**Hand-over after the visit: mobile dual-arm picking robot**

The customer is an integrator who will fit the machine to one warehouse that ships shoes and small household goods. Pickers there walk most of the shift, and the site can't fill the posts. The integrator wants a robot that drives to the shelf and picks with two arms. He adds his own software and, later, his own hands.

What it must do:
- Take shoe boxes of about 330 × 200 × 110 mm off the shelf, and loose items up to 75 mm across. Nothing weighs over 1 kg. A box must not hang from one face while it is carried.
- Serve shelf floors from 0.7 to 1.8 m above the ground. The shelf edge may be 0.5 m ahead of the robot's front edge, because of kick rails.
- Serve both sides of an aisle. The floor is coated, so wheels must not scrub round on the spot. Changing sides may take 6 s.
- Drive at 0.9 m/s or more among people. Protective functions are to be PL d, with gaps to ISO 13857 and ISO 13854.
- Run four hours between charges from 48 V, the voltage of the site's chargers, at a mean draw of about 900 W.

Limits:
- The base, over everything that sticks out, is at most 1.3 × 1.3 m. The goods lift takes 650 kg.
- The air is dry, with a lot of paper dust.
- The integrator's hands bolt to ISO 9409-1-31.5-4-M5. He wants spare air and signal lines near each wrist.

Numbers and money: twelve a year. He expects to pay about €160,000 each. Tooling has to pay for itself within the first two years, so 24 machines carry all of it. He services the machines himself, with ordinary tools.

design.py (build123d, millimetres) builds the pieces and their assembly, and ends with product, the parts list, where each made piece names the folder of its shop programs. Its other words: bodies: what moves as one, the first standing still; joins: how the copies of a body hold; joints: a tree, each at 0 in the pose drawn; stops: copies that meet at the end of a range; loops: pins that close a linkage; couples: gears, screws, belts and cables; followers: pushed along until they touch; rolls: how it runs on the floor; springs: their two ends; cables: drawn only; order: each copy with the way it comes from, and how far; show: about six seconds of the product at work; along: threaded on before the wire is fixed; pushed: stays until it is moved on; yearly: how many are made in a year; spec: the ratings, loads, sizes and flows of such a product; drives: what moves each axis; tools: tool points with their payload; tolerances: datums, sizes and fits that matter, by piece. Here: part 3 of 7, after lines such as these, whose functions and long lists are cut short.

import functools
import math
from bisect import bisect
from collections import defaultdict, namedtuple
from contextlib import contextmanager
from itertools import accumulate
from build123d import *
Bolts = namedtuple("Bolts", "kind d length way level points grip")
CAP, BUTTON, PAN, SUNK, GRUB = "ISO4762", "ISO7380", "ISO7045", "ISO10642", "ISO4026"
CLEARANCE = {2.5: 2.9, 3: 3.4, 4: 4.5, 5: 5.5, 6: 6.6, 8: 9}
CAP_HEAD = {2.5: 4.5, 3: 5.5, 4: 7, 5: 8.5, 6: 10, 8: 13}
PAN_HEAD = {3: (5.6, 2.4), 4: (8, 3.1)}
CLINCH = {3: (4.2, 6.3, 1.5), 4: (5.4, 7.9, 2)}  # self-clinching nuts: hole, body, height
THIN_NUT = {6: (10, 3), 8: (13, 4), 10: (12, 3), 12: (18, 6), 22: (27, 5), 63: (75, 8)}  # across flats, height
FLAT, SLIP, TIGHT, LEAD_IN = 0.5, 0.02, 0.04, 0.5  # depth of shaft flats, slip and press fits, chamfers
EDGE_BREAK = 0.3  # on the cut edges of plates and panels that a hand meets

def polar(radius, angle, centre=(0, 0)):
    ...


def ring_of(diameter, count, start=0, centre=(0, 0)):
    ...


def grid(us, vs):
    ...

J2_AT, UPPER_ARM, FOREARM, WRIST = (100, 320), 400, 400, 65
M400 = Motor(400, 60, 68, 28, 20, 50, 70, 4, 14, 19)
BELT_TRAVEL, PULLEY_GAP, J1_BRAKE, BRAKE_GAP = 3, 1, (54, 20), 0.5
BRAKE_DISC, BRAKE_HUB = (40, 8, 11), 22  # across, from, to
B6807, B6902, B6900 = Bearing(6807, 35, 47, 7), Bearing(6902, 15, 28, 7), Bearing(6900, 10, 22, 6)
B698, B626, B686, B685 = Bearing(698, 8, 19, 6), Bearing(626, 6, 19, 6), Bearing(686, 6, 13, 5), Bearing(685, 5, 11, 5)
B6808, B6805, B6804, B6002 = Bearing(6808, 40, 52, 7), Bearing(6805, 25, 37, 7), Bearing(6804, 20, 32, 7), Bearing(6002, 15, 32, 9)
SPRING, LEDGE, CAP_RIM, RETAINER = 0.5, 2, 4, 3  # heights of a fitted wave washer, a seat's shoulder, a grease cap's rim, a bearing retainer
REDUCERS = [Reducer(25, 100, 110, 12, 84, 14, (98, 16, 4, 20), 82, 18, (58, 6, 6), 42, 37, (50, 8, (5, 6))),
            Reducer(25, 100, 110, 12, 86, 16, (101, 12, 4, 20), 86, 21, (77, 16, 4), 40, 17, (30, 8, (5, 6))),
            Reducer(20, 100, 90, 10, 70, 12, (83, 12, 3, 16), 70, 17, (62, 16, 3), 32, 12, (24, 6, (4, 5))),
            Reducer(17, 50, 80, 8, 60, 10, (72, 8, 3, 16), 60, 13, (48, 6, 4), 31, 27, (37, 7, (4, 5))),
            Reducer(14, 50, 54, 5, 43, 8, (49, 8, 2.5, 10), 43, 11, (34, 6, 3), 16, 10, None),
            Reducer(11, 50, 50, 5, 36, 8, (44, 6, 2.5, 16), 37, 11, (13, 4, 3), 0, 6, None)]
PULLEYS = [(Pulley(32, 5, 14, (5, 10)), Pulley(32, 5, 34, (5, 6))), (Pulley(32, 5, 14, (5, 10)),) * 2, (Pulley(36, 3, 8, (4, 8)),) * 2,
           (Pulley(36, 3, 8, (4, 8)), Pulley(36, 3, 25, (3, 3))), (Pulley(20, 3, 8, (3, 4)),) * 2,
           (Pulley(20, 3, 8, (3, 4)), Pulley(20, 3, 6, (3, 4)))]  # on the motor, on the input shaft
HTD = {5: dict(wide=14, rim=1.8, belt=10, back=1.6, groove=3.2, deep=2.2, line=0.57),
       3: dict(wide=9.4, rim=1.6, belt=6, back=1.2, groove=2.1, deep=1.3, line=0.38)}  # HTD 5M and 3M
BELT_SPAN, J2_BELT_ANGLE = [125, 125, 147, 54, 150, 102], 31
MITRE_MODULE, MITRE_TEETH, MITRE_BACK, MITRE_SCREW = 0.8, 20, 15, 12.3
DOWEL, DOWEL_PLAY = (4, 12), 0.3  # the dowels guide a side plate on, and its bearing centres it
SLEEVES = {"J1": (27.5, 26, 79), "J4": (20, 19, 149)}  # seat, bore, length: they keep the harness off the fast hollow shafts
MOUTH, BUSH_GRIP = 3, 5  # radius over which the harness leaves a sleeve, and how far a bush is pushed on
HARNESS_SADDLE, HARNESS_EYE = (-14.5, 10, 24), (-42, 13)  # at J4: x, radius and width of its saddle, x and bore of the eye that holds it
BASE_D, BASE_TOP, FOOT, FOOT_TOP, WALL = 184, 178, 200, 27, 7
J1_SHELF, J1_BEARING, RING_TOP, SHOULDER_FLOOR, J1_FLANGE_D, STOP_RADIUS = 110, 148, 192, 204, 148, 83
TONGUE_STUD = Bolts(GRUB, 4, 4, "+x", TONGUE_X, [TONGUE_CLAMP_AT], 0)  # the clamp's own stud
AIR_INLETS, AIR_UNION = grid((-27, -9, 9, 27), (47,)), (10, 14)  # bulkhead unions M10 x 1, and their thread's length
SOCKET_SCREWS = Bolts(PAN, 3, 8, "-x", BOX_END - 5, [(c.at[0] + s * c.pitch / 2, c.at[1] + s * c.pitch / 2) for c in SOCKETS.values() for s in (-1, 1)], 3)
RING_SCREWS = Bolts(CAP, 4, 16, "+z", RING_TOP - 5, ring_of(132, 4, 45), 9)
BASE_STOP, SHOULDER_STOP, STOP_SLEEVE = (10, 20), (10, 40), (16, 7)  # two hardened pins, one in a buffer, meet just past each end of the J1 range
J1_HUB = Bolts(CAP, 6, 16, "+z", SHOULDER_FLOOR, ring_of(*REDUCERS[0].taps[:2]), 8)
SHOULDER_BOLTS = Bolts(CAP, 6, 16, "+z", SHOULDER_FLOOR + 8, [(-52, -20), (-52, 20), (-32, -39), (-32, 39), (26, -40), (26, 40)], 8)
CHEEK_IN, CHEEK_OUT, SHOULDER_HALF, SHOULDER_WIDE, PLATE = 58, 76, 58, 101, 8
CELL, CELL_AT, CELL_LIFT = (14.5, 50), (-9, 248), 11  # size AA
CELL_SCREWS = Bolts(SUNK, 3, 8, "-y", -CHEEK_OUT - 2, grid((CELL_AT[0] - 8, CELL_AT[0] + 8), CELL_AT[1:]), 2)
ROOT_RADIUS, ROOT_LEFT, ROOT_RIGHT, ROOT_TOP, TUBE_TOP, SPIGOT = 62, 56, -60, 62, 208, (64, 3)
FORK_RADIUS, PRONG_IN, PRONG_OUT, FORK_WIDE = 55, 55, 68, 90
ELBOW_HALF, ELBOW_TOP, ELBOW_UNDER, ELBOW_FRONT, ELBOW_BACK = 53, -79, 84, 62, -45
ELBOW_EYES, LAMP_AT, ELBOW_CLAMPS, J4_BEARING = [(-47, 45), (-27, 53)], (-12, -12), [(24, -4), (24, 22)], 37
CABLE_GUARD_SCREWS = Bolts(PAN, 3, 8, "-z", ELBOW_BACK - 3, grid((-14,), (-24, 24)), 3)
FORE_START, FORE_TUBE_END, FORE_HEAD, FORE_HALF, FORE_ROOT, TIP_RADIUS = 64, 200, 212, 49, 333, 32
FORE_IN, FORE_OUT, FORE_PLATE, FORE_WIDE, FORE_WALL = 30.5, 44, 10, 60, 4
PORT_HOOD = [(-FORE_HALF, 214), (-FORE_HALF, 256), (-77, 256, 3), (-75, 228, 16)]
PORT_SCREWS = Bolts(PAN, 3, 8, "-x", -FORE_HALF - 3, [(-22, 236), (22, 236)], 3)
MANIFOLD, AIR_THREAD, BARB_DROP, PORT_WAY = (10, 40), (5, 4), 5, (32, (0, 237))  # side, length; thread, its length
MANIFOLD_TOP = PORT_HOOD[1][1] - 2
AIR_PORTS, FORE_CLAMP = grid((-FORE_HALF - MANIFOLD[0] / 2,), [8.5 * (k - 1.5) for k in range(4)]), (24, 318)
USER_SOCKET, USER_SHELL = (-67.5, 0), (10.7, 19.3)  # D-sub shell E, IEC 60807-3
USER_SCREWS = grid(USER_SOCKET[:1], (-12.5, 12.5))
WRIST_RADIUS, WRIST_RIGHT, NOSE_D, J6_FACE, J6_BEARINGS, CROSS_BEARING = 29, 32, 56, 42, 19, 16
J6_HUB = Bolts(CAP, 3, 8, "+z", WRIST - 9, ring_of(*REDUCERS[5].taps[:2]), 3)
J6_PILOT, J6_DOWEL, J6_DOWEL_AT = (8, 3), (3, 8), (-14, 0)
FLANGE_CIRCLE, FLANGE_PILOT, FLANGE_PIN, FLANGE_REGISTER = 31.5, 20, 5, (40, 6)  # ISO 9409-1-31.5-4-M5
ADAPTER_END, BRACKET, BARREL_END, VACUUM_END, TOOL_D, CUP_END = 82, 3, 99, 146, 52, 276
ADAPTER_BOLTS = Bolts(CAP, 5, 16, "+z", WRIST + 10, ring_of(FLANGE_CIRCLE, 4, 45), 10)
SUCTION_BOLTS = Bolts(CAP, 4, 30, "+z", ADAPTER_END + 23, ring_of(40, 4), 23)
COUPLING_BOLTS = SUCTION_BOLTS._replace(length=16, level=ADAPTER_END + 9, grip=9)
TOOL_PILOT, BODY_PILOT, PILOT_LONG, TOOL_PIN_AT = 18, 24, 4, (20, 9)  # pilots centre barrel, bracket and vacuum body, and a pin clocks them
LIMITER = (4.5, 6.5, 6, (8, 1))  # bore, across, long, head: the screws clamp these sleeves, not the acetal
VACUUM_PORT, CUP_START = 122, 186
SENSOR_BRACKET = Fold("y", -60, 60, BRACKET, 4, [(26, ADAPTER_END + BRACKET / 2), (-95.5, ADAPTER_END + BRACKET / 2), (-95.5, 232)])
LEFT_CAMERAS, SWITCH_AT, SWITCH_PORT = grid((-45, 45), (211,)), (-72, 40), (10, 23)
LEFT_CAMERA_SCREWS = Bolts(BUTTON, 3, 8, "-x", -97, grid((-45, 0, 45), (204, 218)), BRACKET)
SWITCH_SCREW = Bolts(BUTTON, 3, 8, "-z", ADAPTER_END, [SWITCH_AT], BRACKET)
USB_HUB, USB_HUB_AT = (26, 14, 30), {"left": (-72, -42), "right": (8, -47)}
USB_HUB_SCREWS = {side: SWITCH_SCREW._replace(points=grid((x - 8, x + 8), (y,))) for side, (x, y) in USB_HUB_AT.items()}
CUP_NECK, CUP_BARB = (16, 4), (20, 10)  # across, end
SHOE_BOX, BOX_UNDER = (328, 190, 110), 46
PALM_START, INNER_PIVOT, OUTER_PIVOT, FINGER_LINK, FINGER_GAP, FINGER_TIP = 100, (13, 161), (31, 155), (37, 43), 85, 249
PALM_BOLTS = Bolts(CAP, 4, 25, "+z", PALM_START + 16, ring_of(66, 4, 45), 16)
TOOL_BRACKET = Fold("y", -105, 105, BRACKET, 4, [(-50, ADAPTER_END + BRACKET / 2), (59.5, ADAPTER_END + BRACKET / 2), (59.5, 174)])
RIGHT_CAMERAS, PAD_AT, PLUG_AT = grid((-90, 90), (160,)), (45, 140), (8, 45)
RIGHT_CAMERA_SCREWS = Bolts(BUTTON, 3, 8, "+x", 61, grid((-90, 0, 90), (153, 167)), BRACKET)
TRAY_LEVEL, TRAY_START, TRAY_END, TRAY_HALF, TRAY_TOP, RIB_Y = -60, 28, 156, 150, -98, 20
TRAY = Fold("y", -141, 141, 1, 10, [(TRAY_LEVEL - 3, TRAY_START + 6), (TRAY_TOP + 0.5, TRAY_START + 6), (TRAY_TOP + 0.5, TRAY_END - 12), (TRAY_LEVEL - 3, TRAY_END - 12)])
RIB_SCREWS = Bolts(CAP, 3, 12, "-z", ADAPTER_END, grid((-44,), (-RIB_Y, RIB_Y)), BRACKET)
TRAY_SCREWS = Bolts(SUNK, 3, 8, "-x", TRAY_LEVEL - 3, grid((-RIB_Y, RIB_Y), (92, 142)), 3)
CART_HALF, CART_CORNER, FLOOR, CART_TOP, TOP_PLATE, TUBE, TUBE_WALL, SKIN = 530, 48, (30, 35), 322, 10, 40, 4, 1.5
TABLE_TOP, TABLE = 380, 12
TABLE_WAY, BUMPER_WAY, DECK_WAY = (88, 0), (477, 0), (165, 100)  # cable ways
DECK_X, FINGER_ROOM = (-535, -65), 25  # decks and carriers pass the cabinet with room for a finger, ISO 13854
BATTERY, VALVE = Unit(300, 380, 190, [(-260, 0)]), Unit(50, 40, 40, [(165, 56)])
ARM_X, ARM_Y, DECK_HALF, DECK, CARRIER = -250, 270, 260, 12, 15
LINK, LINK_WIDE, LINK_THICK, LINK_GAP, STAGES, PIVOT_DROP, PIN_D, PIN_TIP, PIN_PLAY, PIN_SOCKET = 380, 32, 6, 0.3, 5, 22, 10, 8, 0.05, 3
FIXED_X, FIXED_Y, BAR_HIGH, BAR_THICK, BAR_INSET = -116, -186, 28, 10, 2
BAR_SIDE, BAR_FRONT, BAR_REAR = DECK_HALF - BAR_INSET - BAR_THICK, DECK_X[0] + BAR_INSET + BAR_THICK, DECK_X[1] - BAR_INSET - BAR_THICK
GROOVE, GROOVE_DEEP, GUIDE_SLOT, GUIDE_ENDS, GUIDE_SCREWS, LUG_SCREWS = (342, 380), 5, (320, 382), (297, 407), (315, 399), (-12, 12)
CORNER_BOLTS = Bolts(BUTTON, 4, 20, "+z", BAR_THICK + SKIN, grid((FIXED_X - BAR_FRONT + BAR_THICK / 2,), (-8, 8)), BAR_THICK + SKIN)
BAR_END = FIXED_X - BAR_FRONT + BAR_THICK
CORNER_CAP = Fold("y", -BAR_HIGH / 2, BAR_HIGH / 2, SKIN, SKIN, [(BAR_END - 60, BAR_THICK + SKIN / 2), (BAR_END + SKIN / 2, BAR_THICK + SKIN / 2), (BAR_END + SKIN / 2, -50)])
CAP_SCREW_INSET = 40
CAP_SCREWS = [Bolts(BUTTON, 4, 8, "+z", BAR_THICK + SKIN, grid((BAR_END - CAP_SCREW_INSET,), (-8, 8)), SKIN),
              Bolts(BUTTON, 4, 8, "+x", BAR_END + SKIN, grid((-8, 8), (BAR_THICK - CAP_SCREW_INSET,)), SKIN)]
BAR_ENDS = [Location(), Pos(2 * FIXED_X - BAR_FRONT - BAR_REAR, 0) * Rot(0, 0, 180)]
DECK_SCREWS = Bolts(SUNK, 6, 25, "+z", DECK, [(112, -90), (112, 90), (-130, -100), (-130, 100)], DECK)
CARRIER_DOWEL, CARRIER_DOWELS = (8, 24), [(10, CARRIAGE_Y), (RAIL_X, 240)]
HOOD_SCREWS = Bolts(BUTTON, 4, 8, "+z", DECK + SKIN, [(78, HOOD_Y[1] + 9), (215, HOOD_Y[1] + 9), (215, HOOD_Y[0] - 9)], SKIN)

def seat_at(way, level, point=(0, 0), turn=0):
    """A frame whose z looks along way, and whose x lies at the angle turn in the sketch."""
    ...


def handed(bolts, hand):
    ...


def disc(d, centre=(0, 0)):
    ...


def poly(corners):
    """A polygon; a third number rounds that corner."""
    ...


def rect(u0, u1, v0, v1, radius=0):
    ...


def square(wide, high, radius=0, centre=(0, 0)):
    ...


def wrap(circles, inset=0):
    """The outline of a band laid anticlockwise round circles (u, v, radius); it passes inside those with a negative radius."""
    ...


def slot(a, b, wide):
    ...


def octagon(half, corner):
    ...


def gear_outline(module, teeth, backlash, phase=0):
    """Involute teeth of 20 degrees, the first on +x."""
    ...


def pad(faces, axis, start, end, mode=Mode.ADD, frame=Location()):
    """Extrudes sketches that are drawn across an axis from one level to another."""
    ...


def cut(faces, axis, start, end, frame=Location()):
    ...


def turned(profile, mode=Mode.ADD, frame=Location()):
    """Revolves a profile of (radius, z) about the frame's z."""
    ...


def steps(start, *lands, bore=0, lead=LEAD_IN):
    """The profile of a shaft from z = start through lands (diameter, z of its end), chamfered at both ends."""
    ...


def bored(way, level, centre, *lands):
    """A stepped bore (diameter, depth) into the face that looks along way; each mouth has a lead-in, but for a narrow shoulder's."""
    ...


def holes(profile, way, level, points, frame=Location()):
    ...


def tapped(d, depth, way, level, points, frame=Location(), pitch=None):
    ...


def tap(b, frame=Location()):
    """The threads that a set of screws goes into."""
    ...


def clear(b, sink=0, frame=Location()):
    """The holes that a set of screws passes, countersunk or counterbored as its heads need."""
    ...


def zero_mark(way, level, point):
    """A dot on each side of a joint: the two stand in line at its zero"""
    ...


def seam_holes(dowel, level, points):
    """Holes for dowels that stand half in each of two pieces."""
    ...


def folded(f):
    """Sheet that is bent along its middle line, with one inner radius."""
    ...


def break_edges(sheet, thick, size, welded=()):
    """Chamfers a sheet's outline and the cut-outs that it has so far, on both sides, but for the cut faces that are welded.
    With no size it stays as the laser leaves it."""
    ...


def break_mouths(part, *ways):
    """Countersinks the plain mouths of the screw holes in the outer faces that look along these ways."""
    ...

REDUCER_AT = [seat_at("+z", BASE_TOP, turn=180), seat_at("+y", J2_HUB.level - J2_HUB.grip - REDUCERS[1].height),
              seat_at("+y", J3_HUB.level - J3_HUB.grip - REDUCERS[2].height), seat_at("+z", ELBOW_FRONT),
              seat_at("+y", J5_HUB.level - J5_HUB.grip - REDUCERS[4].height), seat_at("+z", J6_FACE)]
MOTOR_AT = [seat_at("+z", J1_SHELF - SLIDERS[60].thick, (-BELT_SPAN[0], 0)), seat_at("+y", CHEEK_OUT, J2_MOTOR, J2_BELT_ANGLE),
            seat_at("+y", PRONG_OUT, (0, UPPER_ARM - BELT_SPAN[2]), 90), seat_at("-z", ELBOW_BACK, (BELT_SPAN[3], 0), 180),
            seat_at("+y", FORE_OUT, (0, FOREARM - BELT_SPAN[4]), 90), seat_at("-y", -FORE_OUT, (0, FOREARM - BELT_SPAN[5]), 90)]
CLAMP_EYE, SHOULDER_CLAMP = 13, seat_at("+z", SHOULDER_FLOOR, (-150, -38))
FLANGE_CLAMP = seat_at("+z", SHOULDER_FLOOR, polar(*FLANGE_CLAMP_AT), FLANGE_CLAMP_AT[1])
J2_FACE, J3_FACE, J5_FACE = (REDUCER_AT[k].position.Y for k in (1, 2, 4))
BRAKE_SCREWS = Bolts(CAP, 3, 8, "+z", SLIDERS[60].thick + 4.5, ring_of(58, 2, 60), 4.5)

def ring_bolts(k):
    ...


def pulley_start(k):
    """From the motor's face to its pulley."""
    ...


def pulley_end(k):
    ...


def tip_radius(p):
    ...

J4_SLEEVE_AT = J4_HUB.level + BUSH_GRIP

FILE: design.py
def make_cable_guard():
    """It roofs the J4 pulley and bears the sleeve's free end. The harness lies still in its slit eye and on its saddle, and twists beyond them"""
    (seat, bore, length), r = SLEEVES["J4"], tip_radius(PULLEYS[3][1]) + 3.5
    under, end = ELBOW_BACK - pulley_end(3) - 0.6, J4_SLEEVE_AT - length - 0.3
    eye, bead, (middle, radius, wide), (held, grip) = seat / 2 + 0.15, end - MOUTH, HARNESS_SADDLE, HARNESS_EYE
    with BuildPart() as saddle:
        pad(disc(2 * r + 3), "z", bead - 4, end)
        pad(disc(2 * r + 3) - disc(2 * eye + 1), "z", end, under - 1)
        pad(disc(2 * radius, (middle, bead - 3 + radius)), "y", -wide / 2, wide / 2, Mode.INTERSECT)
    with BuildPart() as part:
        turned([(eye, under), (r, under), (r, ELBOW_BACK), (r + 2, ELBOW_BACK), (r + 2, under - 2, 3), (bore / 2 + 9, under - 2), (bore / 2 + 4.5, bead), (bore / 2, bead, MOUTH - 0.1), (bore / 2, end), (eye, end)])
        cut(rect(-3, 40, -40, 40), "z", under, ELBOW_BACK)
        pad([slot((x, y), (x, y / 2), 9) - disc(2 * r + 1) for x, y in CABLE_GUARD_SCREWS.points], "z", CABLE_GUARD_SCREWS.level, ELBOW_BACK)
        add(saddle.part)
        pad([disc(grip + 5, (held, 0)), rect(held, -r - 0.5, -5, 5)], "z", ELBOW_BACK - 6, ELBOW_BACK)
        cut([disc(grip, (held, 0)), rect(held - grip, held, -1.5, 1.5)], "z", ELBOW_BACK - 6, ELBOW_BACK)
        clear(CABLE_GUARD_SCREWS)
    return part.part


def make_port_hood():
    top, (side, long) = PORT_HOOD[1][1], MANIFOLD
    under, wall = MANIFOLD_TOP - side, USER_SOCKET[0] + USER_SHELL[0] / 2 + 0.3
    with BuildPart() as part:
        pad(poly(PORT_HOOD), "y", -28, 28)
        chamfer([e for e in part.edges() if abs(e.center().Y) > 27 and e.center().X < -FORE_HALF - 1], 2)
        cut(poly([(-FORE_HALF, 222), (-FORE_HALF, under), (wall, under), (wall, top - 6), (-74, top - 6), (-72, 230, 10)]), "y", -17.5, 17.5)
        cut(square(side + 0.3, long + 0.4, 0, (AIR_PORTS[0][0], 0)), "z", under - 0.3, MANIFOLD_TOP)
        clear(PORT_SCREWS, 30)
        cut([square(side, long - 5, 0, (AIR_PORTS[0][0] + 0.5, 0)), *(disc(2.2, p) for p in USER_SCREWS), square(*(size + 0.6 for size in USER_SHELL), 0, USER_SOCKET)], "z", under, top)
    return part.part


def make_air_manifold():
    """It lies in the hood, with a push-in fitting over each of its holes and a barbed elbow under it"""
    with BuildPart() as part:
        pad(square(*MANIFOLD, 0, (AIR_PORTS[0][0], 0)), "z", MANIFOLD_TOP - MANIFOLD[0], MANIFOLD_TOP)
        tapped(AIR_THREAD[0], MANIFOLD[0], "+z", MANIFOLD_TOP, AIR_PORTS)
    return part.part


# ---- Turned pieces of the arm
def make_base_ring():
    with BuildPart() as part:
        turned(steps(BASE_TOP, (BASE_D, RING_TOP), bore=REDUCERS[0].od + 0.5))
        clear(RING_SCREWS, 5)
        cut(disc(BASE_STOP[0], (STOP_RADIUS, 0)), "z", BASE_TOP, RING_TOP)
        zero_mark("+z", RING_TOP, (0, -J1_FLANGE_D / 2 - 4))
    return part.part


J1_SLEEVE_AT = SHOULDER_FLOOR - MOUTH


def make_j1_flange():
    hub, top, r, (eye, way) = REDUCERS[0].hub / 2, BASE_TOP + REDUCERS[0].height, J1_FLANGE_D / 2, (d / 2 for d in SLEEVES["J1"][:2])
    with BuildPart() as part:
        turned([(eye, top + LEAD_IN), (eye + LEAD_IN, top), (hub, top), (hub, top - 1.4), (55, top - 1.4), (55, RING_TOP + 1), (r - LEAD_IN, RING_TOP + 1), (r, RING_TOP + 1 + LEAD_IN), (r, SHOULDER_FLOOR),
                (36 - SLIP, SHOULDER_FLOOR), (36 - SLIP, SHOULDER_FLOOR + 2), (34.5, SHOULDER_FLOOR + 2), (34.5, SHOULDER_FLOOR),
                (way, SHOULDER_FLOOR, MOUTH - 0.5), (way, J1_SLEEVE_AT), (eye, J1_SLEEVE_AT)])
        zero_mark("+z", SHOULDER_FLOOR, (0, 4 - r))
        clear(J1_HUB)
        tapped(6, 12, "+z", SHOULDER_FLOOR, SHOULDER_BOLTS.points)
        tapped(TONGUE_STUD.d, J1_HUB.grip, "+z", 0, [(0, 0)], FLANGE_CLAMP)
    return part.part


def flats(d, start, end, angles=(0, 90)):
    """Flats for set screws."""
    for angle in angles:
        cut(rect(d / 2 - FLAT, d, -d, d), "z", start, end, Rot(0, 0, angle))


# Each input shaft runs in two bearings, so that no belt pull reaches the wave generator: one far from the pulley, and one next to it.
INPUT_BEARINGS, SHAFT_BORES = [(B6807, B6807), (B6900, B6902), (B6900, B6900), (B6805, B6805), (B685, B698)], [29, 0, 0, 21, 0]


def stub_end(k):
    r = REDUCERS[k]
    return -r.depth - (r.collar[1] if r.collar else 0) - 0.5 - INPUT_BEARINGS[k][0].width


# In the reducer's frame: the lower faces of those bearings, and the two faces of the pulley.
BEARING_AT = [(REDUCERS[0].height - SPRING - B6807.width, J1_BEARING - BASE_TOP), (stub_end(1), CHEEK_OUT - LEDGE - B6902.width - J2_FACE),
              (stub_end(2), PRONG_OUT - LEDGE - B6900.width - J3_FACE), (J4_BEARING - ELBOW_FRONT, ELBOW_BACK - ELBOW_FRONT), (stub_end(4), REDUCERS[4].height)]
PULLEY_AT = [sorted((round((REDUCER_AT[k].inverse() * MOTOR_AT[k] * Pos(0, 0, z)).position.Z, 3) for z in (pulley_start(k), pulley_end(k))), key=abs) for k in range(5)]


def shaft_flats(k):
    """Diameter, start, end and angles of the flats for the wave generator and the pulley."""
    r = REDUCERS[k]
    return [(r.seat, -r.depth - r.collar[1], -r.depth, (0, 90)) if r.collar else (r.seat, -r.depth, -1, (0,)), (PULLEYS[k][1].bore, *PULLEY_AT[k], (0, 90))]


def make_input_shaft(k):
    (far, near), (a, b), (neck, tip) = INPUT_BEARINGS[k], BEARING_AT[k], PULLEY_AT[k]
    seat, end = REDUCERS[k].seat - SLIP, PULLEYS[k][1].bore - SLIP
    if k == 0:
        lands = [a + far.width - 0.5, (far.journal, a), (far.shoulder, -1), (seat, b + near.width), (near.journal, b)]
    elif k == 3:
        lands = [1, (REDUCERS[k].seat + 3, -1), (seat, a + far.width), (far.journal, a)]
    else:
        lands = [a, (far.journal, a + far.width), *[(far.shoulder, a + far.width + 0.5)] * (far.shoulder < seat), (seat, -1),
                 (near.shoulder, b), (near.journal, b + near.width), *[(near.bore - SLIP, neck)] * (near.bore - SLIP > end)]
    with BuildPart() as part:
        turned(steps(*lands, (end, tip), bore=SHAFT_BORES[k]))
        for flat in shaft_flats(k):
            flats(*flat)
    return part.part


def make_grease_cap(k):
    """It shuts a reducer's open end 2 mm behind the wave generator, and carries the input shaft's second bearing"""
    r, b, floor = REDUCERS[k], INPUT_BEARINGS[k][0], BEARING_AT[k][0] - SPRING
    top = -r.depth - 0.2
    with BuildPart() as part:
        turned(steps(floor - 1.5, (r.collar[0] + 6, -r.depth - CAP_RIM), (r.spigot - 2 * SLIP, top)))
        bored("+z", top, (0, 0), (r.spigot - 6, 2), (r.collar[0] + 2, r.collar[1] + 1), (b.seat, top - floor))
    return part.part


def make_bearing_retainer():
    """It holds a mitre gear's bearing on its shoulder; the J6 reducer or the trunnion's bearing keeps it in"""
    with BuildPart() as part:
        turned(steps(0, (B6804.od - 0.1, RETAINER), bore=B626.od - 4, lead=0))
        cut(disc(28.4), "z", RETAINER - 1, RETAINER)
    return part.part


def make_cable_sleeve(which):
    seat, bore, length = SLEEVES[which]
    with BuildPart() as part:
        turned(steps(-length, (seat + TIGHT, 0), bore=bore, lead=0))
    return part.part


MITRE_SHAFTS = {"J6": (J6_FACE - 1, J6_FACE - REDUCERS[5].depth - 0.5, (0,)), "Cross": (FORE_OUT + pulley_end(5), FORE_OUT + pulley_start(5), (0, 90))}  # end, flat, angles
MITRE_BEARINGS = {"J6": (J6_BEARINGS, J6_BEARINGS + B626.width), "Cross": (CROSS_BEARING,)}


def mitre_shaft_profile(which):
    """Its collar lies between the gear's back and the bearing, and so sets the mesh."""
    seats = MITRE_BEARINGS[which]
    return steps(6, (B626.bore - SLIP, MITRE_BACK), (B626.shoulder, seats[0]), (B626.journal, seats[-1] + B626.width), (B626.bore - SLIP, MITRE_SHAFTS[which][0]), lead=0.3)


def make_mitre_shaft(which):
    end, flat, angles = MITRE_SHAFTS[which]
    with BuildPart() as part:
        turned(mitre_shaft_profile(which))
        flats(B626.bore, 6, MITRE_BACK, (0,))
        flats(B626.bore, flat, end, angles)
    return part.part


TRUNNIONS = {"J2": (CHEEK_OUT, PLATE, -ROOT_RIGHT, 38, B6808), "J3": (PRONG_OUT, PLATE, ELBOW_HALF, 38, B6808), "J5": (FORE_OUT, FORE_PLATE, WRIST_RIGHT, 22, B6804)}


def make_trunnion(which):
    """The hollow spigot of a side plate; z is the distance from the arm's middle."""
    out, plate, face, seat, b = TRUNNIONS[which]
    with BuildPart() as part:
        turned(steps(face - b.width + 0.5, (b.bore - SLIP, face), (max(b.bore, seat - 1) + 3, out - plate), (seat + (0.07 if seat > 30 else 0.05), out), bore=b.bore - 10))
        if which == "J5":
            bored("+z", out, (0, 0), (B686.seat, B686.width))
    return part.part


def make_pulley(p):
    h, r = HTD[p.pitch], tip_radius(p)
    with BuildPart() as part:
        turned([(p.bore / 2 + 0.3, 0), (r + 2, 0), (r + 2, h["rim"]), (r, h["rim"]), (r, h["wide"]), (p.bore / 2 + 0.3, h["wide"]), (p.bore / 2, h["wide"] - 0.3), (p.bore / 2, 0.3)])
        cut([slot(polar(r - h["deep"] + h["groove"] / 2, a), polar(r + 3, a), h["groove"]) for a in (360 * (k + 0.5) / p.teeth for k in range(p.teeth))], "z", h["rim"], h["wide"])
        for way in ("+x", "+y"):
            pad(disc(p.screw[0], (0, (h["wide"] + h["rim"]) / 2)), way[1], p.bore / 3, r + 1, Mode.SUBTRACT)
    return part.part


def make_nose_ring():
    r, b = REDUCERS[5], ring_bolts(5)
    with BuildPart() as part:
        turned([(r.od / 2 + 0.05, 0.5), (NOSE_D / 2, 0.5), (NOSE_D / 2, 13.5), (NOSE_D / 2 - LEAD_IN, 14), (24.8, 14), (24.8, b.level), (19.4, b.level), (19.4, r.flange), (r.od / 2 + 0.05, r.flange)])
        clear(b)
        zero_mark("+y", NOSE_D / 2, (0, 9))
    return part.part


def make_tool_flange():
    back, (register, high) = J6_FACE + REDUCERS[5].height, FLANGE_REGISTER
    with BuildPart() as part:
        turned(steps(back - J6_PILOT[1], (J6_PILOT[0] - SLIP, back), (REDUCERS[5].hub, J6_FACE + 14.5), (NOSE_D - 2, WRIST - high), (register - SLIP, WRIST)))
        seam_holes(J6_DOWEL, back, [J6_DOWEL_AT])
        bored("+z", WRIST, (0, 0), (FLANGE_PILOT, WRIST - J6_HUB.level))
        clear(J6_HUB)
        tapped(5, 7.5, "+z", WRIST, ADAPTER_BOLTS.points)
        cut(disc(FLANGE_PIN, (FLANGE_CIRCLE / 2, 0)), "z", WRIST - 6, WRIST)
    return part.part


# ---- Bought parts of the drives
def make_screw(kind, d, length):
    r, key = d / 2, {CAP: 0.8, BUTTON: 0.62, SUNK: 0.62, GRUB: 0.5, PAN: 0}[kind] * d
    high = {CAP: d, BUTTON: 0.55 * d, PAN: PAN_HEAD.get(d, (0, 0))[1]}.get(kind, 0)
    rim = {CAP: CAP_HEAD[d] / 2, BUTTON: 0.95 * d, PAN: PAN_HEAD.get(d, (0, 0))[0] / 2}.get(kind, 0)
    head = {CAP: [(r, 0), (rim, 0), (rim, 0.9 * high), (rim - 0.1 * d, high)], SUNK: [(r, -0.62 * d), (1.12 * d, 0)], GRUB: [(r, 0)]}.get(
        kind, [(r, 0), (rim, 0), (rim, 0.35 * high), (0.6 * rim, high)])
    with BuildPart() as part:
        turned([(0, -length), (r - 0.12 * d, -length), (r, 0.12 * d - length), *head, (0, high)])
        cut(poly(ring_of(key / math.cos(math.pi / 6), 6)) if key else [square(d, d / 4), square(d / 4, d)], "z", high - 0.4 * d, high)
    return part.part


def make_tapping_screw():
    with BuildPart() as part:
        turned([(0, -9.5), (0.3, -9.5), (1.45, -7.2), (1.45, 0), (2.75, 0), (2.75, 1.4), (1.8, 2.4), (0, 2.4)])
        cut([square(2.8, 0.7), square(0.7, 2.8)], "z", 1.2, 2.4)
    return part.part


def make_nut(d, across, high):
    with BuildPart() as part:
        pad(poly(ring_of(across / math.cos(math.pi / 6), 6)) - disc(d), "z", 0, high)
    return part.part


def make_thin_nut(d):
    return make_nut(d, *THIN_NUT[d])


def make_clinch_nut(d):
    shank, body, high = CLINCH[d]
    with BuildPart() as part:
        turned(steps(-0.9, (shank, 0), (body, high), bore=d, lead=0))
    return part.part


def make_wave_washer(b):
    """As fitted, squeezed from 1.2 to 0.5."""
    r = b.od / 2
    wave = [(-r, 0.25), (2 - r, 0.25), (-1.5, 0), (1.5, 0), (r - 2, 0.25), (r, 0.25)]
    with BuildPart() as part:
        pad(poly(wave + [(u, v + SPRING / 2) for u, v in wave[::-1]]), "y", -r, r)
        pad(disc(b.od - 0.4) - disc(b.od - 5), "z", 0, 1, Mode.INTERSECT)
    return part.part


def make_block(long, wide, high):
    with BuildPart() as part:
        pad(square(long, wide), "z", 0, high)
    return part.part


def make_cable_bush(which):
    """It is pushed onto a sleeve that ends at z = 0."""
    seat, bore = (d / 2 for d in SLEEVES[which][:2])
    with BuildPart() as part:
        turned([(seat, -BUSH_GRIP), (bore + 5, -BUSH_GRIP), (bore + 5, MOUTH + 0.5, 1.5), (bore, MOUTH + 0.5, MOUTH), (bore, 0), (seat, 0)])
    return part.part


def make_cell_clip():
    with BuildPart() as part:
        pad(rect(-9, 9, 0, CELL_LIFT + 3, 1), "x", -14, 14)
        cut(disc(CELL[0], (0, CELL_LIFT)), "x", -14, 14)
        cut([disc(7, (x - CELL_AT[0], 0)) for x, _ in CELL_SCREWS.points], "z", CELL_SCREWS.grip, CELL_LIFT)
        clear(CELL_SCREWS, frame=seat_at("-y", -CHEEK_OUT, CELL_AT).inverse())
    return part.part


def make_sleeve(od, bore, high):
    with BuildPart() as part:
        turned(steps(0, (od, high), bore=bore, lead=0 if bore else 0.4))
    return part.part


def make_diamond_pin(d, length):
    """Its upper half bears only on two lands, along x."""
    with BuildPart() as part:
        add(make_sleeve(d - SLIP, 0, length))
        cut([poly([(-d, s * d), (-0.7 * d, 0.02 * s * d), (0, 0.4 * s * d), (0.7 * d, 0.02 * s * d), (d, s * d)]) for s in (-1, 1)], "z", length / 2, length)
    return part.part


def make_bearing_ring(b, outer):
    split, middle, back = b.bore / 2 + 0.16 * (b.od - b.bore) + 0.05 * outer, b.width / 2, (b.od if outer else b.bore) / 2
    with BuildPart() as part:
        turned([(back, 0), (split, 0), (split, middle - 1), (split - 0.08 * (b.od - b.bore), middle), (split, middle + 1), (split, b.width), (back, b.width)])
    return part.part


def make_o_ring(bore):
    with BuildPart() as part:
        Torus(bore / 2 + 0.75, 0.75)
    return part.part


def make_stator(m):
    with BuildPart() as part:
        pad(octagon(m.frame / 2, m.frame / 12), "z", -10, 0)
        pad(octagon(m.frame / 2, m.frame / 5), "z", -m.length, -10)
        pad(disc(m.pilot), "z", 0, 2.5)
        turned(steps(3, (m.shaft + 0.06, -12), (0.55 * m.frame + 1, 6 - m.length), (m.shaft + 0.06, -m.length), lead=0), Mode.SUBTRACT)
        cut([disc(m.screw, p) for p in ring_of(m.circle, 4, 45)], "z", -10, 0)
    return part.part


def make_rotor(m):
    with BuildPart() as part:
        turned(steps(m.reach, (m.shaft - SLIP, -12.2), (0.55 * m.frame, 6.2 - m.length), (m.shaft - SLIP, -m.length - m.brake - 4)))
        flats(m.shaft, 3, m.reach)
    return part.part


def make_brake(m):
    with BuildPart() as part:
        pad(octagon(m.frame / 2, m.frame / 5), "z", -m.brake, 0)
        cut(disc(m.shaft + 0.5), "z", -m.brake, 0)
    return part.part


def make_encoder(m):
    with BuildPart() as part:
        turned(steps(-m.encoder, (m.frame - 4, 0), lead=1.5))
        cut(disc(m.shaft + 0.5), "z", -5, 0)
        cut(square(10, 5, 0, (0, -m.encoder / 2)), "x", m.frame / 2 - 7, m.frame)  # keyed socket
    return part.part


def make_j1_brake():
    with BuildPart() as part:
        pad(disc(J1_BRAKE[0] - 4), "z", 0, J1_BRAKE[1])
        pad([disc(J1_BRAKE[0]), slot(*BRAKE_SCREWS.points, 7)], "z", 0, BRAKE_SCREWS.grip)
        cut([disc(BRAKE_HUB + 1), *(disc(CLEARANCE[3], p) for p in BRAKE_SCREWS.points)], "z", 0, J1_BRAKE[1])
        cut(disc(BRAKE_DISC[0] + 1), "z", BRAKE_DISC[1] - 0.1, BRAKE_DISC[2] + 0.1)  # released
    return part.part


def make_j1_brake_disc():
    """The friction disc on its hub, whose bore has the shaft's two flats."""
    flat = M400.shaft / 2 - FLAT + SLIP / 2
    with BuildPart() as part:
        turned(steps(1, (BRAKE_HUB, BRAKE_DISC[1]), (BRAKE_DISC[0], BRAKE_DISC[2]), (BRAKE_HUB, J1_BRAKE[1] + BRAKE_GAP)))
        cut(disc(M400.shaft) & rect(-10, flat, -10, flat), "z", 0, J1_BRAKE[1] + BRAKE_GAP)
    return part.part


def make_reducer_ring(k):
    r = REDUCERS[k]
    inner, race = r.hub / 2 + 0.02, r.flange / 2
    with BuildPart() as part:
        turned([(r.spigot / 2 - 4, -r.depth), (r.spigot / 2 - SLIP, -r.depth), (r.spigot / 2 - SLIP, 0), (r.od / 2, 0), (r.od / 2, r.flange), (inner, r.flange),
                (inner, race + 1.5), (inner + 1, race + 0.5), (inner, race - 0.5), (inner, 1.5), (r.spigot / 2 - 4, 1.5)])
        clear(ring_bolts(k)._replace(level=r.flange, grip=r.flange))
        if k < 3:
            turned(steps(0, (r.spigot + 6.2, 1.2), bore=r.spigot + 2, lead=0), Mode.SUBTRACT)
    return part.part


def hub_thread(r):
    return r.height - 2 if r.taps[2] < 6 else 11


def make_reducer_hub(k):
    r = REDUCERS[k]
    outer, race, spline = r.hub / 2 - SLIP, r.flange / 2, r.spigot / 2 - 4.1
    flexspline = [(spline - 0.8, 1.6), (spline - 0.8, -r.depth), (spline, -r.depth), (spline, 1.6)]
    with BuildPart() as part:
        turned([(r.bore / 2, 1.6), *flexspline, (outer, 1.6), (outer, race - 0.5), (outer + 1, race + 0.5), (outer, race + 1.5), (outer, r.height), (r.bore / 2, r.height)])
        cut([disc(r.taps[2], p) for p in ring_of(*r.taps[:2])], "z", r.height - hub_thread(r), r.height)
        if k == 0:
            cut(disc(B6807.seat), "z", BEARING_AT[0][0] - SPRING, r.height)
        if k == 5:
            cut(disc(J6_PILOT[0]), "z", r.height - J6_PILOT[1] - 0.5, r.height)
            seam_holes(J6_DOWEL, r.height, [J6_DOWEL_AT])
    return part.part


def make_wave_generator(k):
    r = REDUCERS[k]
    with BuildPart() as part:
        pad(disc(r.spigot - 9.9), "z", -r.depth, -1)
        if r.collar:
            across, long, (screw, _) = r.collar
            pad(disc(across), "z", -r.depth - long, -r.depth)
            for axis in "xy":
                cut(disc(screw, (0, -r.depth - long / 2)), axis, 0, across)
        cut(disc(r.seat) if r.collar else disc(r.seat) & rect(-20, r.seat / 2 - FLAT, -20, 20), "z", -40, 0)
    return part.part


def make_belt(k):
    """Its back only, without the teeth"""
    p = PULLEYS[k][0]
    h, r = HTD[p.pitch], tip_radius(p)
    with BuildPart() as part:
        pad(slot((0, 0), (BELT_SPAN[k], 0), 2 * (r + h["back"])), "z", (h["wide"] - h["belt"]) / 2, (h["wide"] + h["belt"]) / 2)
        cut(slot((0, 0), (BELT_SPAN[k], 0), 2 * r + 0.04), "z", 0, h["wide"])
    return part.part


def make_mitre_gear():
    """Its pitch cone has its apex at the origin."""
    r, m, toe = MITRE_MODULE * MITRE_TEETH / 2, MITRE_MODULE, 0.7
    on_heel = lambda height, across: Vector(r + height * math.sqrt(0.5), across, r - height * math.sqrt(0.5))
    flank = [(-1.4 * m, 0.8 * m), (-0.5 * m, 0.8 * m), (0, 0.7 * m), (m, 0.25 * m)]
    tooth = [on_heel(h, s * w) for s in (-1, 1) for h, w in flank[::-s]]
    root = on_heel(-1.25 * m, 0)
    with BuildPart() as part:
        turned([(3, root.Z * toe), (root.X * toe, root.Z * toe), (root.X, root.Z), (6, root.Z + 1.2), (6, MITRE_BACK), (3, MITRE_BACK)])
        with PolarLocations(0, MITRE_TEETH, 90 / MITRE_TEETH):
            add(Solid.make_loft([Wire.make_polygon([p * k for p in tooth]) for k in (0.99, toe + 0.01)], ruled=True))
        cut(disc(3, (0, MITRE_SCREW)), "x", 0, 7)
    return part.part


def make_socket(c):
    with BuildPart() as part:
        pad(square(c.flange, c.flange, 3), "z", 0, SOCKET_SCREWS.grip)
        turned(steps(-12, (c.rear, 12), (c.rear + 4, 30), (20, 44)))
        cut([disc(CLEARANCE[3], p) for p in ring_of(c.pitch * math.sqrt(2), 4, 45)], "z", 0, SOCKET_SCREWS.grip)
    return part.part

def make_lamp():
    with BuildPart() as part:
        turned([(0, -10), (6, -10), (6, 0), (10, 0), (10, 5), (8, 5), (8, 19, 6), (0, 19)])
    return part.part


def make_cable_clamp(eye=12.5, high=CLAMP_EYE):
    with BuildPart() as part:
        turned(steps(-4, (4, 0), (8, 6), lead=0))
        pad(disc(eye + 4.5, (0, high)), "x", -3, 3)
        cut(disc(eye, (0, high)), "x", -5, 5)
    return part.part


def make_air_inlet():
    thread, long = AIR_UNION
    with BuildPart() as part:
        turned(steps(-long, (thread, 9), (8, 12), bore=4, lead=0.3))
        add(make_nut(4, THIN_NUT[thread][0], 5))
    return part.part


def make_air_fitting():
    with BuildPart() as part:
        turned(steps(-AIR_THREAD[1], (AIR_THREAD[0], 0), (8, 14), (7, 17), bore=2.5, lead=0.3))
        cut(disc(4), "z", 3, 17)
    return part.part


def make_air_elbow():
    with BuildPart() as part:
        turned(steps(-AIR_THREAD[1], (AIR_THREAD[0], 0), (7.5, 2 * BARB_DROP), lead=0.3))
        pad(disc(3.2, (0, BARB_DROP)), "x", 0, 9)
        cut(disc(2), "z", -AIR_THREAD[1], BARB_DROP + 2)
        cut(disc(1.8, (0, BARB_DROP)), "x", 0, 9)
    return part.part


def make_user_socket():
    with BuildPart() as part:
        pad(square(*USER_SHELL, 2), "z", -4, 0)
        pad(square(5, 13), "z", -7, -4)
        pad(square(12.5, 31, 2), "z", 0, 1)
        pad(poly([(-4, -7, 2), (4, -8.4, 2), (4, 8.4, 2), (-4, 7, 2)]), "z", 1, 7)
        cut([disc(3.1, (0, y)) for _, y in USER_SCREWS], "z", 0, 1)
        cut([disc(1.1, (1.4 * (-1) ** k, 1.37 * k)) for k in range(-4, 5)], "z", 2, 7)
    return part.part


# ---- Tools
def make_tool_adapter():
    skirt = FLANGE_REGISTER[1] - 0.5
    with BuildPart() as part:
        turned(steps(WRIST - skirt, (NOSE_D, ADAPTER_END)))
        bored("-z", WRIST - skirt, (0, 0), (FLANGE_REGISTER[0], skirt), (TOOL_PILOT, ADAPTER_END - WRIST + skirt))
        bored("+z", ADAPTER_END, (0, 0), (TOOL_PILOT, PILOT_LONG))
        seam_holes(DOWEL, ADAPTER_END, [TOOL_PIN_AT])
        zero_mark("+y", NOSE_D / 2, (0, WRIST - 2))
        clear(ADAPTER_BOLTS, ADAPTER_END - ADAPTER_BOLTS.level)
        tap(SUCTION_BOLTS)
        cut(disc(FLANGE_PIN + 0.1, (FLANGE_CIRCLE / 2, 0)), "z", WRIST, WRIST + 6)
    return part.part


def make_tool_barrel():
    with BuildPart() as part:
        turned(steps(ADAPTER_END - PILOT_LONG, (TOOL_PILOT - 2 * SLIP, ADAPTER_END + BRACKET), (TOOL_D, BARREL_END), bore=13))
        bored("+z", BARREL_END, (0, 0), (BODY_PILOT, 2 * PILOT_LONG))
        seam_holes(DOWEL, ADAPTER_END, [TOOL_PIN_AT])
        clear(SUCTION_BOLTS)
    return part.part


def make_vacuum_body():
    long, (head, high) = LIMITER[2:]
    with BuildPart() as part:
        turned(steps(BARREL_END - PILOT_LONG, (BODY_PILOT - 0.1, BARREL_END), (TOOL_D, VACUUM_END), lead=1))
        holes(steps(VACUUM_END - SUCTION_BOLTS.level, (head + 0.5, -high), (CLEARANCE[6], -long), lead=0), "+z", SUCTION_BOLTS.level, SUCTION_BOLTS.points)
        tapped(16, 12, "+z", VACUUM_END, [(0, 0)])
        cut(disc(8), "z", VACUUM_PORT - 8, VACUUM_END)
        for angle in PORT_ANGLES:
            tapped(10, 20, "+x", TOOL_D / 2, [(0, VACUUM_PORT)], Rot(0, 0, angle))
    return part.part


PORT_ANGLES = (135, 45)


def make_sensor_bracket():
    with BuildPart() as part:
        folded(SENSOR_BRACKET)
        cut([poly([(-45, 61 * s), (-10, 26 * s), (30, 26 * s), (30, 61 * s)]) for s in (1, -1)], "z", ADAPTER_END, BARREL_END)
        cut([disc(TOOL_PILOT), disc(DOWEL[0], TOOL_PIN_AT)], "z", ADAPTER_END, BARREL_END)
        for screws in (SUCTION_BOLTS, LEFT_CAMERA_SCREWS, SWITCH_SCREW, USB_HUB_SCREWS["left"]):
            clear(screws)
    return part.part


def make_bracket_brace():
    top, back = LEFT_CAMERA_SCREWS.level + BRACKET, ADAPTER_END + BRACKET
    with BuildPart() as part:
        pad(poly([(-30, back), (top, 196), (top, 178), (-41, back)]), "y", -BRACKET / 2, BRACKET / 2)
    return part.part


def make_tool_bracket():
    with BuildPart() as part:
        folded(TOOL_BRACKET)
        cut([poly([(56 * s, 0), (56 * s, 120), (106 * s, 146), (106 * s, 0)]) for s in (1, -1)], "x", -70, 70)
        for screws in (COUPLING_BOLTS, RIGHT_CAMERA_SCREWS, RIB_SCREWS, USB_HUB_SCREWS["right"]):
            clear(screws)
        cut(disc(6.3, PAD_AT), "x", 0, RIGHT_CAMERA_SCREWS.level)
        cut(disc(8.3, PLUG_AT), "z", ADAPTER_END, ADAPTER_END + BRACKET)
    return part.part


def make_tray_rib():
    back = ADAPTER_END + BRACKET
    with BuildPart() as part:
        pad(poly([(TRAY_LEVEL, back), (-39, back), (-36, 148, 20), (TRAY_LEVEL, 148), (TRAY_LEVEL, 136), (-47, 136, 8), (-49, 102, 4), (TRAY_LEVEL, 102)]), "y", -4, 4)
        for screws in (RIB_SCREWS, TRAY_SCREWS):
            tap(screws, Pos(0, RIB_Y))
    return part.part


def make_tray_plate():
    with BuildPart() as part:
        pad(rect(-TRAY_HALF, TRAY_HALF, TRAY_START, TRAY_END, 5), "x", TRAY_SCREWS.level, TRAY_LEVEL)
        cut([square(104, 90, 10, (82 * s, 89)) for s in (-1, 1)], "x", TRAY_SCREWS.level, TRAY_LEVEL)  # to spare the wrist
        clear(TRAY_SCREWS)
    return part.part


def make_tray(edge=EDGE_BREAK):
    with BuildPart() as part:
        folded(TRAY)
        across = range(-132, 133, 12)
        cut([disc(7, p) for p in grid(across, range(TRAY_START + 25, TRAY_END - 25, 12))], "x", TRAY_TOP - 1, TRAY_TOP + 2)
        cut([disc(7, p) for p in grid((TRAY_LEVEL - 9.5, TRAY_LEVEL - 20), across)], "z", TRAY_START, TRAY_END)
        break_edges(part, TRAY.thick, edge, welded=part.faces().group_by(Axis.X)[-1])
    return part.part


def make_camera():
    """It stands on x = 0 and looks along z."""
    with BuildPart() as part:
        pad(rect(0, 38, -15, 15, 3), "z", -13, 13)
        turned(steps(13, (16, 20), (13, 28)), frame=Pos(22, 0))
        pad(square(8, 14, 2, (18, 0)), "z", -36, -13)
        cut([disc(3, (0, z)) for z in (-7, 7)], "x", 0, 7)
    return part.part


def make_depth_sensor(wide):
    with BuildPart() as part:
        pad(rect(0, 30, -wide / 2, wide / 2, 9), "z", -13, 22)
        cut([disc(11, (15, y * wide / 4)) for y in (-1, 0, 1)], "z", 20, 22)
        cut([disc(3, (0, z)) for z in (-7, 7)], "x", 0, 7)
    return part.part


def make_usb_hub():
    with BuildPart() as part:
        pad(square(*USB_HUB[:2], 2), "z", 0, USB_HUB[2])
        cut([disc(3, (x, 0)) for x in (-8, 8)], "z", 0, 7)
    return part.part


def make_vacuum_switch():
    with BuildPart() as part:
        pad(square(18, 14, 2), "z", 0, 24)
        pad(disc(22, (0, SWITCH_PORT[1])), "y", -7, SWITCH_PORT[0])
        cut(disc(4, (0, SWITCH_PORT[1])), "y", 2, SWITCH_PORT[0])
        cut(disc(3), "z", 0, 7)
    return part.part


def make_vacuum_tee():
    with BuildPart() as part:
        turned(steps(-14, (10, 0), (19, 7), (14, 28)))
        pad(disc(13, (0, 21)), "x", 0, 24)
        cut(disc(4), "z", -14, 28)
        cut(disc(6, (0, 21)), "x", -3, 24)
    return part.part


def make_port_plug():
    with BuildPart() as part:
        turned(steps(-14, (10, 0), (14, 2)))
        cut(poly(ring_of(6, 6)), "z", -2, 2)
    return part.part


def make_cup_holder():
    with BuildPart() as part:
        turned(steps(VACUUM_END - 10, (16, VACUUM_END), (30, 151), (50, 161), (24, CUP_START),
                     (CUP_NECK[0] + 0.6, CUP_START + CUP_NECK[1]), (CUP_BARB[0], CUP_START + CUP_BARB[1]), bore=8, lead=2))  # the barb lies in a groove behind the cup's stretched neck
        cut([disc(6, p) for p in ring_of(51, 12)], "z", 151, 161)
        pad(poly(ring_of(42, 6)) - disc(8), "z", 161, 174)
    return part.part


def make_suction_cup():
    with BuildPart() as part:
        turned([(CUP_NECK[0] / 2, CUP_START), (14, CUP_START), (14, 190), (21, 194, 6), (21, 224, 6), (15, 229), (17, 232), (18, CUP_END), (16, CUP_END), (12, 232), (4, 226),
                *((d / 2, CUP_START + z) for d, z in ((8, CUP_BARB[1]), CUP_BARB, (CUP_BARB[0], CUP_NECK[1]), CUP_NECK))])
    return part.part


def make_vacuum_pad():
    with BuildPart() as part:
        turned([(1.5, -14), (2, -14), (2.3, -11), (2, -11), (2, -7), (3, -7), (3, 0), (5, 0), (5, 8), (9, 9), (9, 17), (7, 18), (10, 21), (7, 23), (10, 27), (9, 27), (1.5, 22)])
    return part.part


def make_shoe_box():
    long, wide, high = SHOE_BOX
    with BuildPart() as part:
        pad(rect(BOX_UNDER - high, BOX_UNDER, -wide / 2, wide / 2), "z", 0, long)
        pad(rect(BOX_UNDER - high, BOX_UNDER - high + 28, -wide / 2 - 4, wide / 2 + 4), "z", -3, long + 3)
    return part.part


def make_tool_plug():
    with BuildPart() as part:
        pad(poly([(-16, 4, 4), (-6, 4), (-6, 0), (8, 0), (20, 4, 6), (20, 20, 7), (-16, 18, 4)]), "y", -8, 8)
        pad(disc(8), "z", -8, 0)
    return part.part


def make_gripper_coupling():
    with BuildPart() as part:
        turned(steps(ADAPTER_END + BRACKET, (75, PALM_START)))
        clear(COUPLING_BOLTS, PALM_START - COUPLING_BOLTS.level)
        cut([disc(PALM_BOLTS.d, p) for p in PALM_BOLTS.points], "z", PALM_START - 11, PALM_START)
    return part.part


def make_gripper_palm():
    with BuildPart() as part:
        pad(disc(75), "z", PALM_START, 124)
        pad(poly([(-34, 124), (34, 124), (42, 146, 8), (42, 162, 6), (22, 176, 6), (-22, 176, 6), (-42, 162, 6), (-42, 146, 8)]), "x", -19, 19)
        cut(rect(-50, 50, 143, 180), "x", -13.1, 13.1)
        cut([disc(5.06, (s * y, z)) for s in (1, -1) for y, z in (INNER_PIVOT, OUTER_PIVOT)], "x", -20, 20)
        clear(PALM_BOLTS, 8)
    return part.part


def knuckle_end(pivot):
    return pivot[0] + FINGER_LINK[0], pivot[1] + FINGER_LINK[1]


def make_knuckle(pivot, phase=None):
    end = knuckle_end(pivot)
    with BuildPart() as part:
        if phase is None:
            bend = (end[0] - 6, pivot[1] - 4)
            pad([slot(pivot, bend, 11), slot(bend, end, 10)], "x", -13, 13)
        else:
            pad(slot(pivot, end, 10), "x", -13, 13)
            pad(Pos(*pivot) * (gear_outline(1, 2 * pivot[0], 0.1, phase) & poly([(4, 0), (-8, 20), (-20, 20), (-20, -10)])), "x", -13, 13)
        cut(disc(26, end), "x", -6.1, 6.1)
        pad(disc(5, pivot), "x", -19, 19)
        pad(disc(5, end), "x", -13, 13)
    return part.part


def make_finger():
    a, b, face = knuckle_end(INNER_PIVOT), knuckle_end(OUTER_PIVOT), FINGER_GAP / 2
    with BuildPart() as part:
        pad(wrap([(*a, 5), (*b, 5), (face + 7, 220, 4)]), "x", -6, 6)
        pad(poly([(face, 211), (face + 12, 211), (face + 7, FINGER_TIP, 3), (face, FINGER_TIP)]), "x", -11, 11)
        cut([disc(5.06, a), disc(5.06, b)], "x", -7, 7)
    return part.part


# ---- Lifts
OUTER_FACE, INNER_FACE = -LINK_GAP, -2 * LINK_GAP - LINK_THICK  # outward faces of the two layers of links
SCISSOR_FACES = [((FIXED_X, s * BAR_SIDE), (-1, 0, 0), (0, s, 0)) for s in (-1, 1)] + [((BAR_FRONT, FIXED_Y), (0, 1, 0), (-1, 0, 0))]
BRACKET_POINTS = [(x + u * along[0] + BAR_THICK / 2 * out[0], y + u * along[1] + BAR_THICK / 2 * out[1]) for (x, y), along, out in SCISSOR_FACES for u in LUG_SCREWS + GUIDE_SCREWS]
TOP_BRACKET_SCREWS = Bolts(SUNK, 5, 20, "+z", DECK, [(ARM_X - x, -y) for x, y in BRACKET_POINTS], DECK)
FOOT_BRACKET_SCREWS = Bolts(SUNK, 5, 20, "-z", TABLE_TOP - TABLE, [(x, y + s * ARM_Y) for s in (-1, 1) for x, y in BRACKET_POINTS], TABLE)  # flush, as they pass over the guard ring


def make_scissor_link(hole, edge=EDGE_BREAK):
    with BuildPart() as part:
        pad(slot((-LINK / 2, 0), (LINK / 2, 0), LINK_WIDE), "z", -LINK_THICK, 0)
        break_edges(part, LINK_THICK, edge)
        cut([disc(PIN_D, (-LINK / 2, 0)), disc(hole), disc(hole, (LINK / 2, 0))], "z", -LINK_THICK, 0)
    return part.part


RUNNING, PRESSED, BEHIND = PIN_D - PIN_PLAY, PIN_TIP + TIGHT, INNER_FACE - LINK_THICK
PINS = {"Centre pin": steps(1.8, (14, -0.2), (RUNNING, INNER_FACE), (PRESSED, BEHIND)),
        "Fixed pin": steps(BEHIND - 2.1, (14, BEHIND - 0.1), (RUNNING, 0), (PRESSED, BAR_THICK)),
        "Sliding pin": steps(GROOVE_DEEP - 0.5, (RUNNING, INNER_FACE), (PRESSED, BEHIND)),
        "Top roller pin": steps(BAR_THICK + 4.2, (22, BAR_THICK + 0.2), (RUNNING, INNER_FACE), (PRESSED, BEHIND)),
        "Foot roller pin": steps(INNER_FACE - 2, (14, OUTER_FACE - LINK_THICK), (PIN_D + TIGHT, OUTER_FACE), (RUNNING, BAR_THICK))}  # bronze, in place of bushes


def make_pin(name):
    with BuildPart() as part:
        turned(PINS[name])
        if name == "Centre pin":
            cut([disc(PIN_SOCKET, p) for p in ring_of(7, 2)], "z", 0.3, 2)
        if name == "Fixed pin":
            cut([disc(PIN_SOCKET - 1, p) for p in ring_of(3.6, 2)], "z", BAR_THICK - 1.5, BAR_THICK)
    return part.part


def bar_pivots():
    cut(disc(PIN_TIP), "z", 0, BAR_THICK)
    cut(slot((GROOVE[0], 0), (GROOVE[1], 0), PIN_D + PIN_PLAY), "z", 0, GROOVE_DEEP)


def make_side_bar():
    with BuildPart() as part:
        pad(rect(FIXED_X - BAR_REAR - BAR_THICK + SKIN, BAR_END - SKIN, -BAR_HIGH / 2, BAR_HIGH / 2), "z", 0, BAR_THICK)
        bar_pivots()
        for end in BAR_ENDS:
            clear(CORNER_BOLTS, frame=end)
            tapped(CAP_SCREWS[0].d, BAR_THICK, "+z", BAR_THICK, CAP_SCREWS[0].points, end)
    return part.part


def make_cross_bar(front):
    with BuildPart() as part:
        pad(rect(-FIXED_Y - BAR_SIDE, BAR_SIDE - FIXED_Y, -BAR_HIGH / 2, BAR_HIGH / 2), "z", 0, BAR_THICK)
        if front:
            bar_pivots()
        for way, s in (("-x", -1), ("+x", 1)):
            end, rows = s * BAR_SIDE - FIXED_Y, [y for _, y in CORNER_BOLTS.points]
            tapped(CORNER_BOLTS.d, 11.5, way, end, grid(rows, (BAR_THICK / 2,)))
            tapped(CAP_SCREWS[1].d, BAR_THICK, "+z", BAR_THICK, grid((end - s * (CAP_SCREW_INSET - BAR_THICK),), rows))
    return part.part


def make_corner_cap():
    with BuildPart() as part:
        folded(CORNER_CAP)
        for screws in (CORNER_BOLTS, *CAP_SCREWS):
            clear(screws)
    return part.part


def make_guide():
    with BuildPart() as part:
        pad(poly([(GUIDE_ENDS[0], -14, 10), (GUIDE_ENDS[1], -14, 10), (GUIDE_ENDS[1], PIVOT_DROP), (GUIDE_ENDS[0], PIVOT_DROP)]), "z", -BAR_THICK / 2, BAR_THICK / 2)
        cut(slot((GUIDE_SLOT[0], 0), (GUIDE_SLOT[1], 0), PIN_D + 0.25), "z", -BAR_THICK, BAR_THICK)
        tapped(5, 10, "+y", PIVOT_DROP, grid(GUIDE_SCREWS, (0,)))
    return part.part


def make_lug():
    with BuildPart() as part:
        pad(poly([(-19, -14, 10), (19, -14, 10), (19, PIVOT_DROP), (-19, PIVOT_DROP)]), "z", -BAR_THICK / 2, BAR_THICK / 2)
        cut(disc(PIN_TIP), "z", -BAR_THICK, BAR_THICK)
        tapped(5, 10, "+y", PIVOT_DROP, grid(LUG_SCREWS, (0,)))
    return part.part


def unit_screws(u, floor, places=None):
    across = (0,) if u.wide < 150 else (20 - u.wide / 2, u.wide / 2 - 20)
    return Bolts(CAP, 5, 8 if floor == FLOOR[1] else 12, "+z", floor + 3, [(x + s * (u.long / 2 + 8), y + v) for x, y in places or u.at for s in (-1, 1) for v in across], 3)


def make_deck(hand, edge=EDGE_BREAK):
    rear, front = ARM_X - DECK_X[1], ARM_X - DECK_X[0]
    with BuildPart() as part:
        pad(rect(rear, front, -DECK_HALF, DECK_HALF, 2), "z", 0, DECK)
        cut(square(FOOT + 5, FOOT + 3), "z", 0, DECK)  # the arm's foot stands on the carrier
        break_edges(part, DECK, edge)
        cut(disc(22, (DECK_WAY[0], hand * DECK_WAY[1])), "z", 0, DECK)
        clear(DECK_SCREWS)
        clear(TOP_BRACKET_SCREWS)
        tap(handed(HOOD_SCREWS, hand))
        tapped(5, DECK, "+z", DECK, handed(unit_screws(VALVE, DECK), hand).points)
        tapped(5, 8, "+x", front, grid(range(-230, 231, 115), (DECK / 2,)))
        tapped(5, 8, "+y" if hand > 0 else "-y", hand * DECK_HALF, grid((245, 112, -22, -165), (DECK / 2,)))
        break_mouths(part, "+x", "+y", "-y", "+z", "-z")
    return part.part


def on_carrier(points):
    return [(ARM_X - u, ARM_Y - v) for u, v in points]


def carrier_holes():
    seam_holes(CARRIER_DOWEL, -CARRIER_DOWEL[1] / 2, CARRIER_DOWELS)
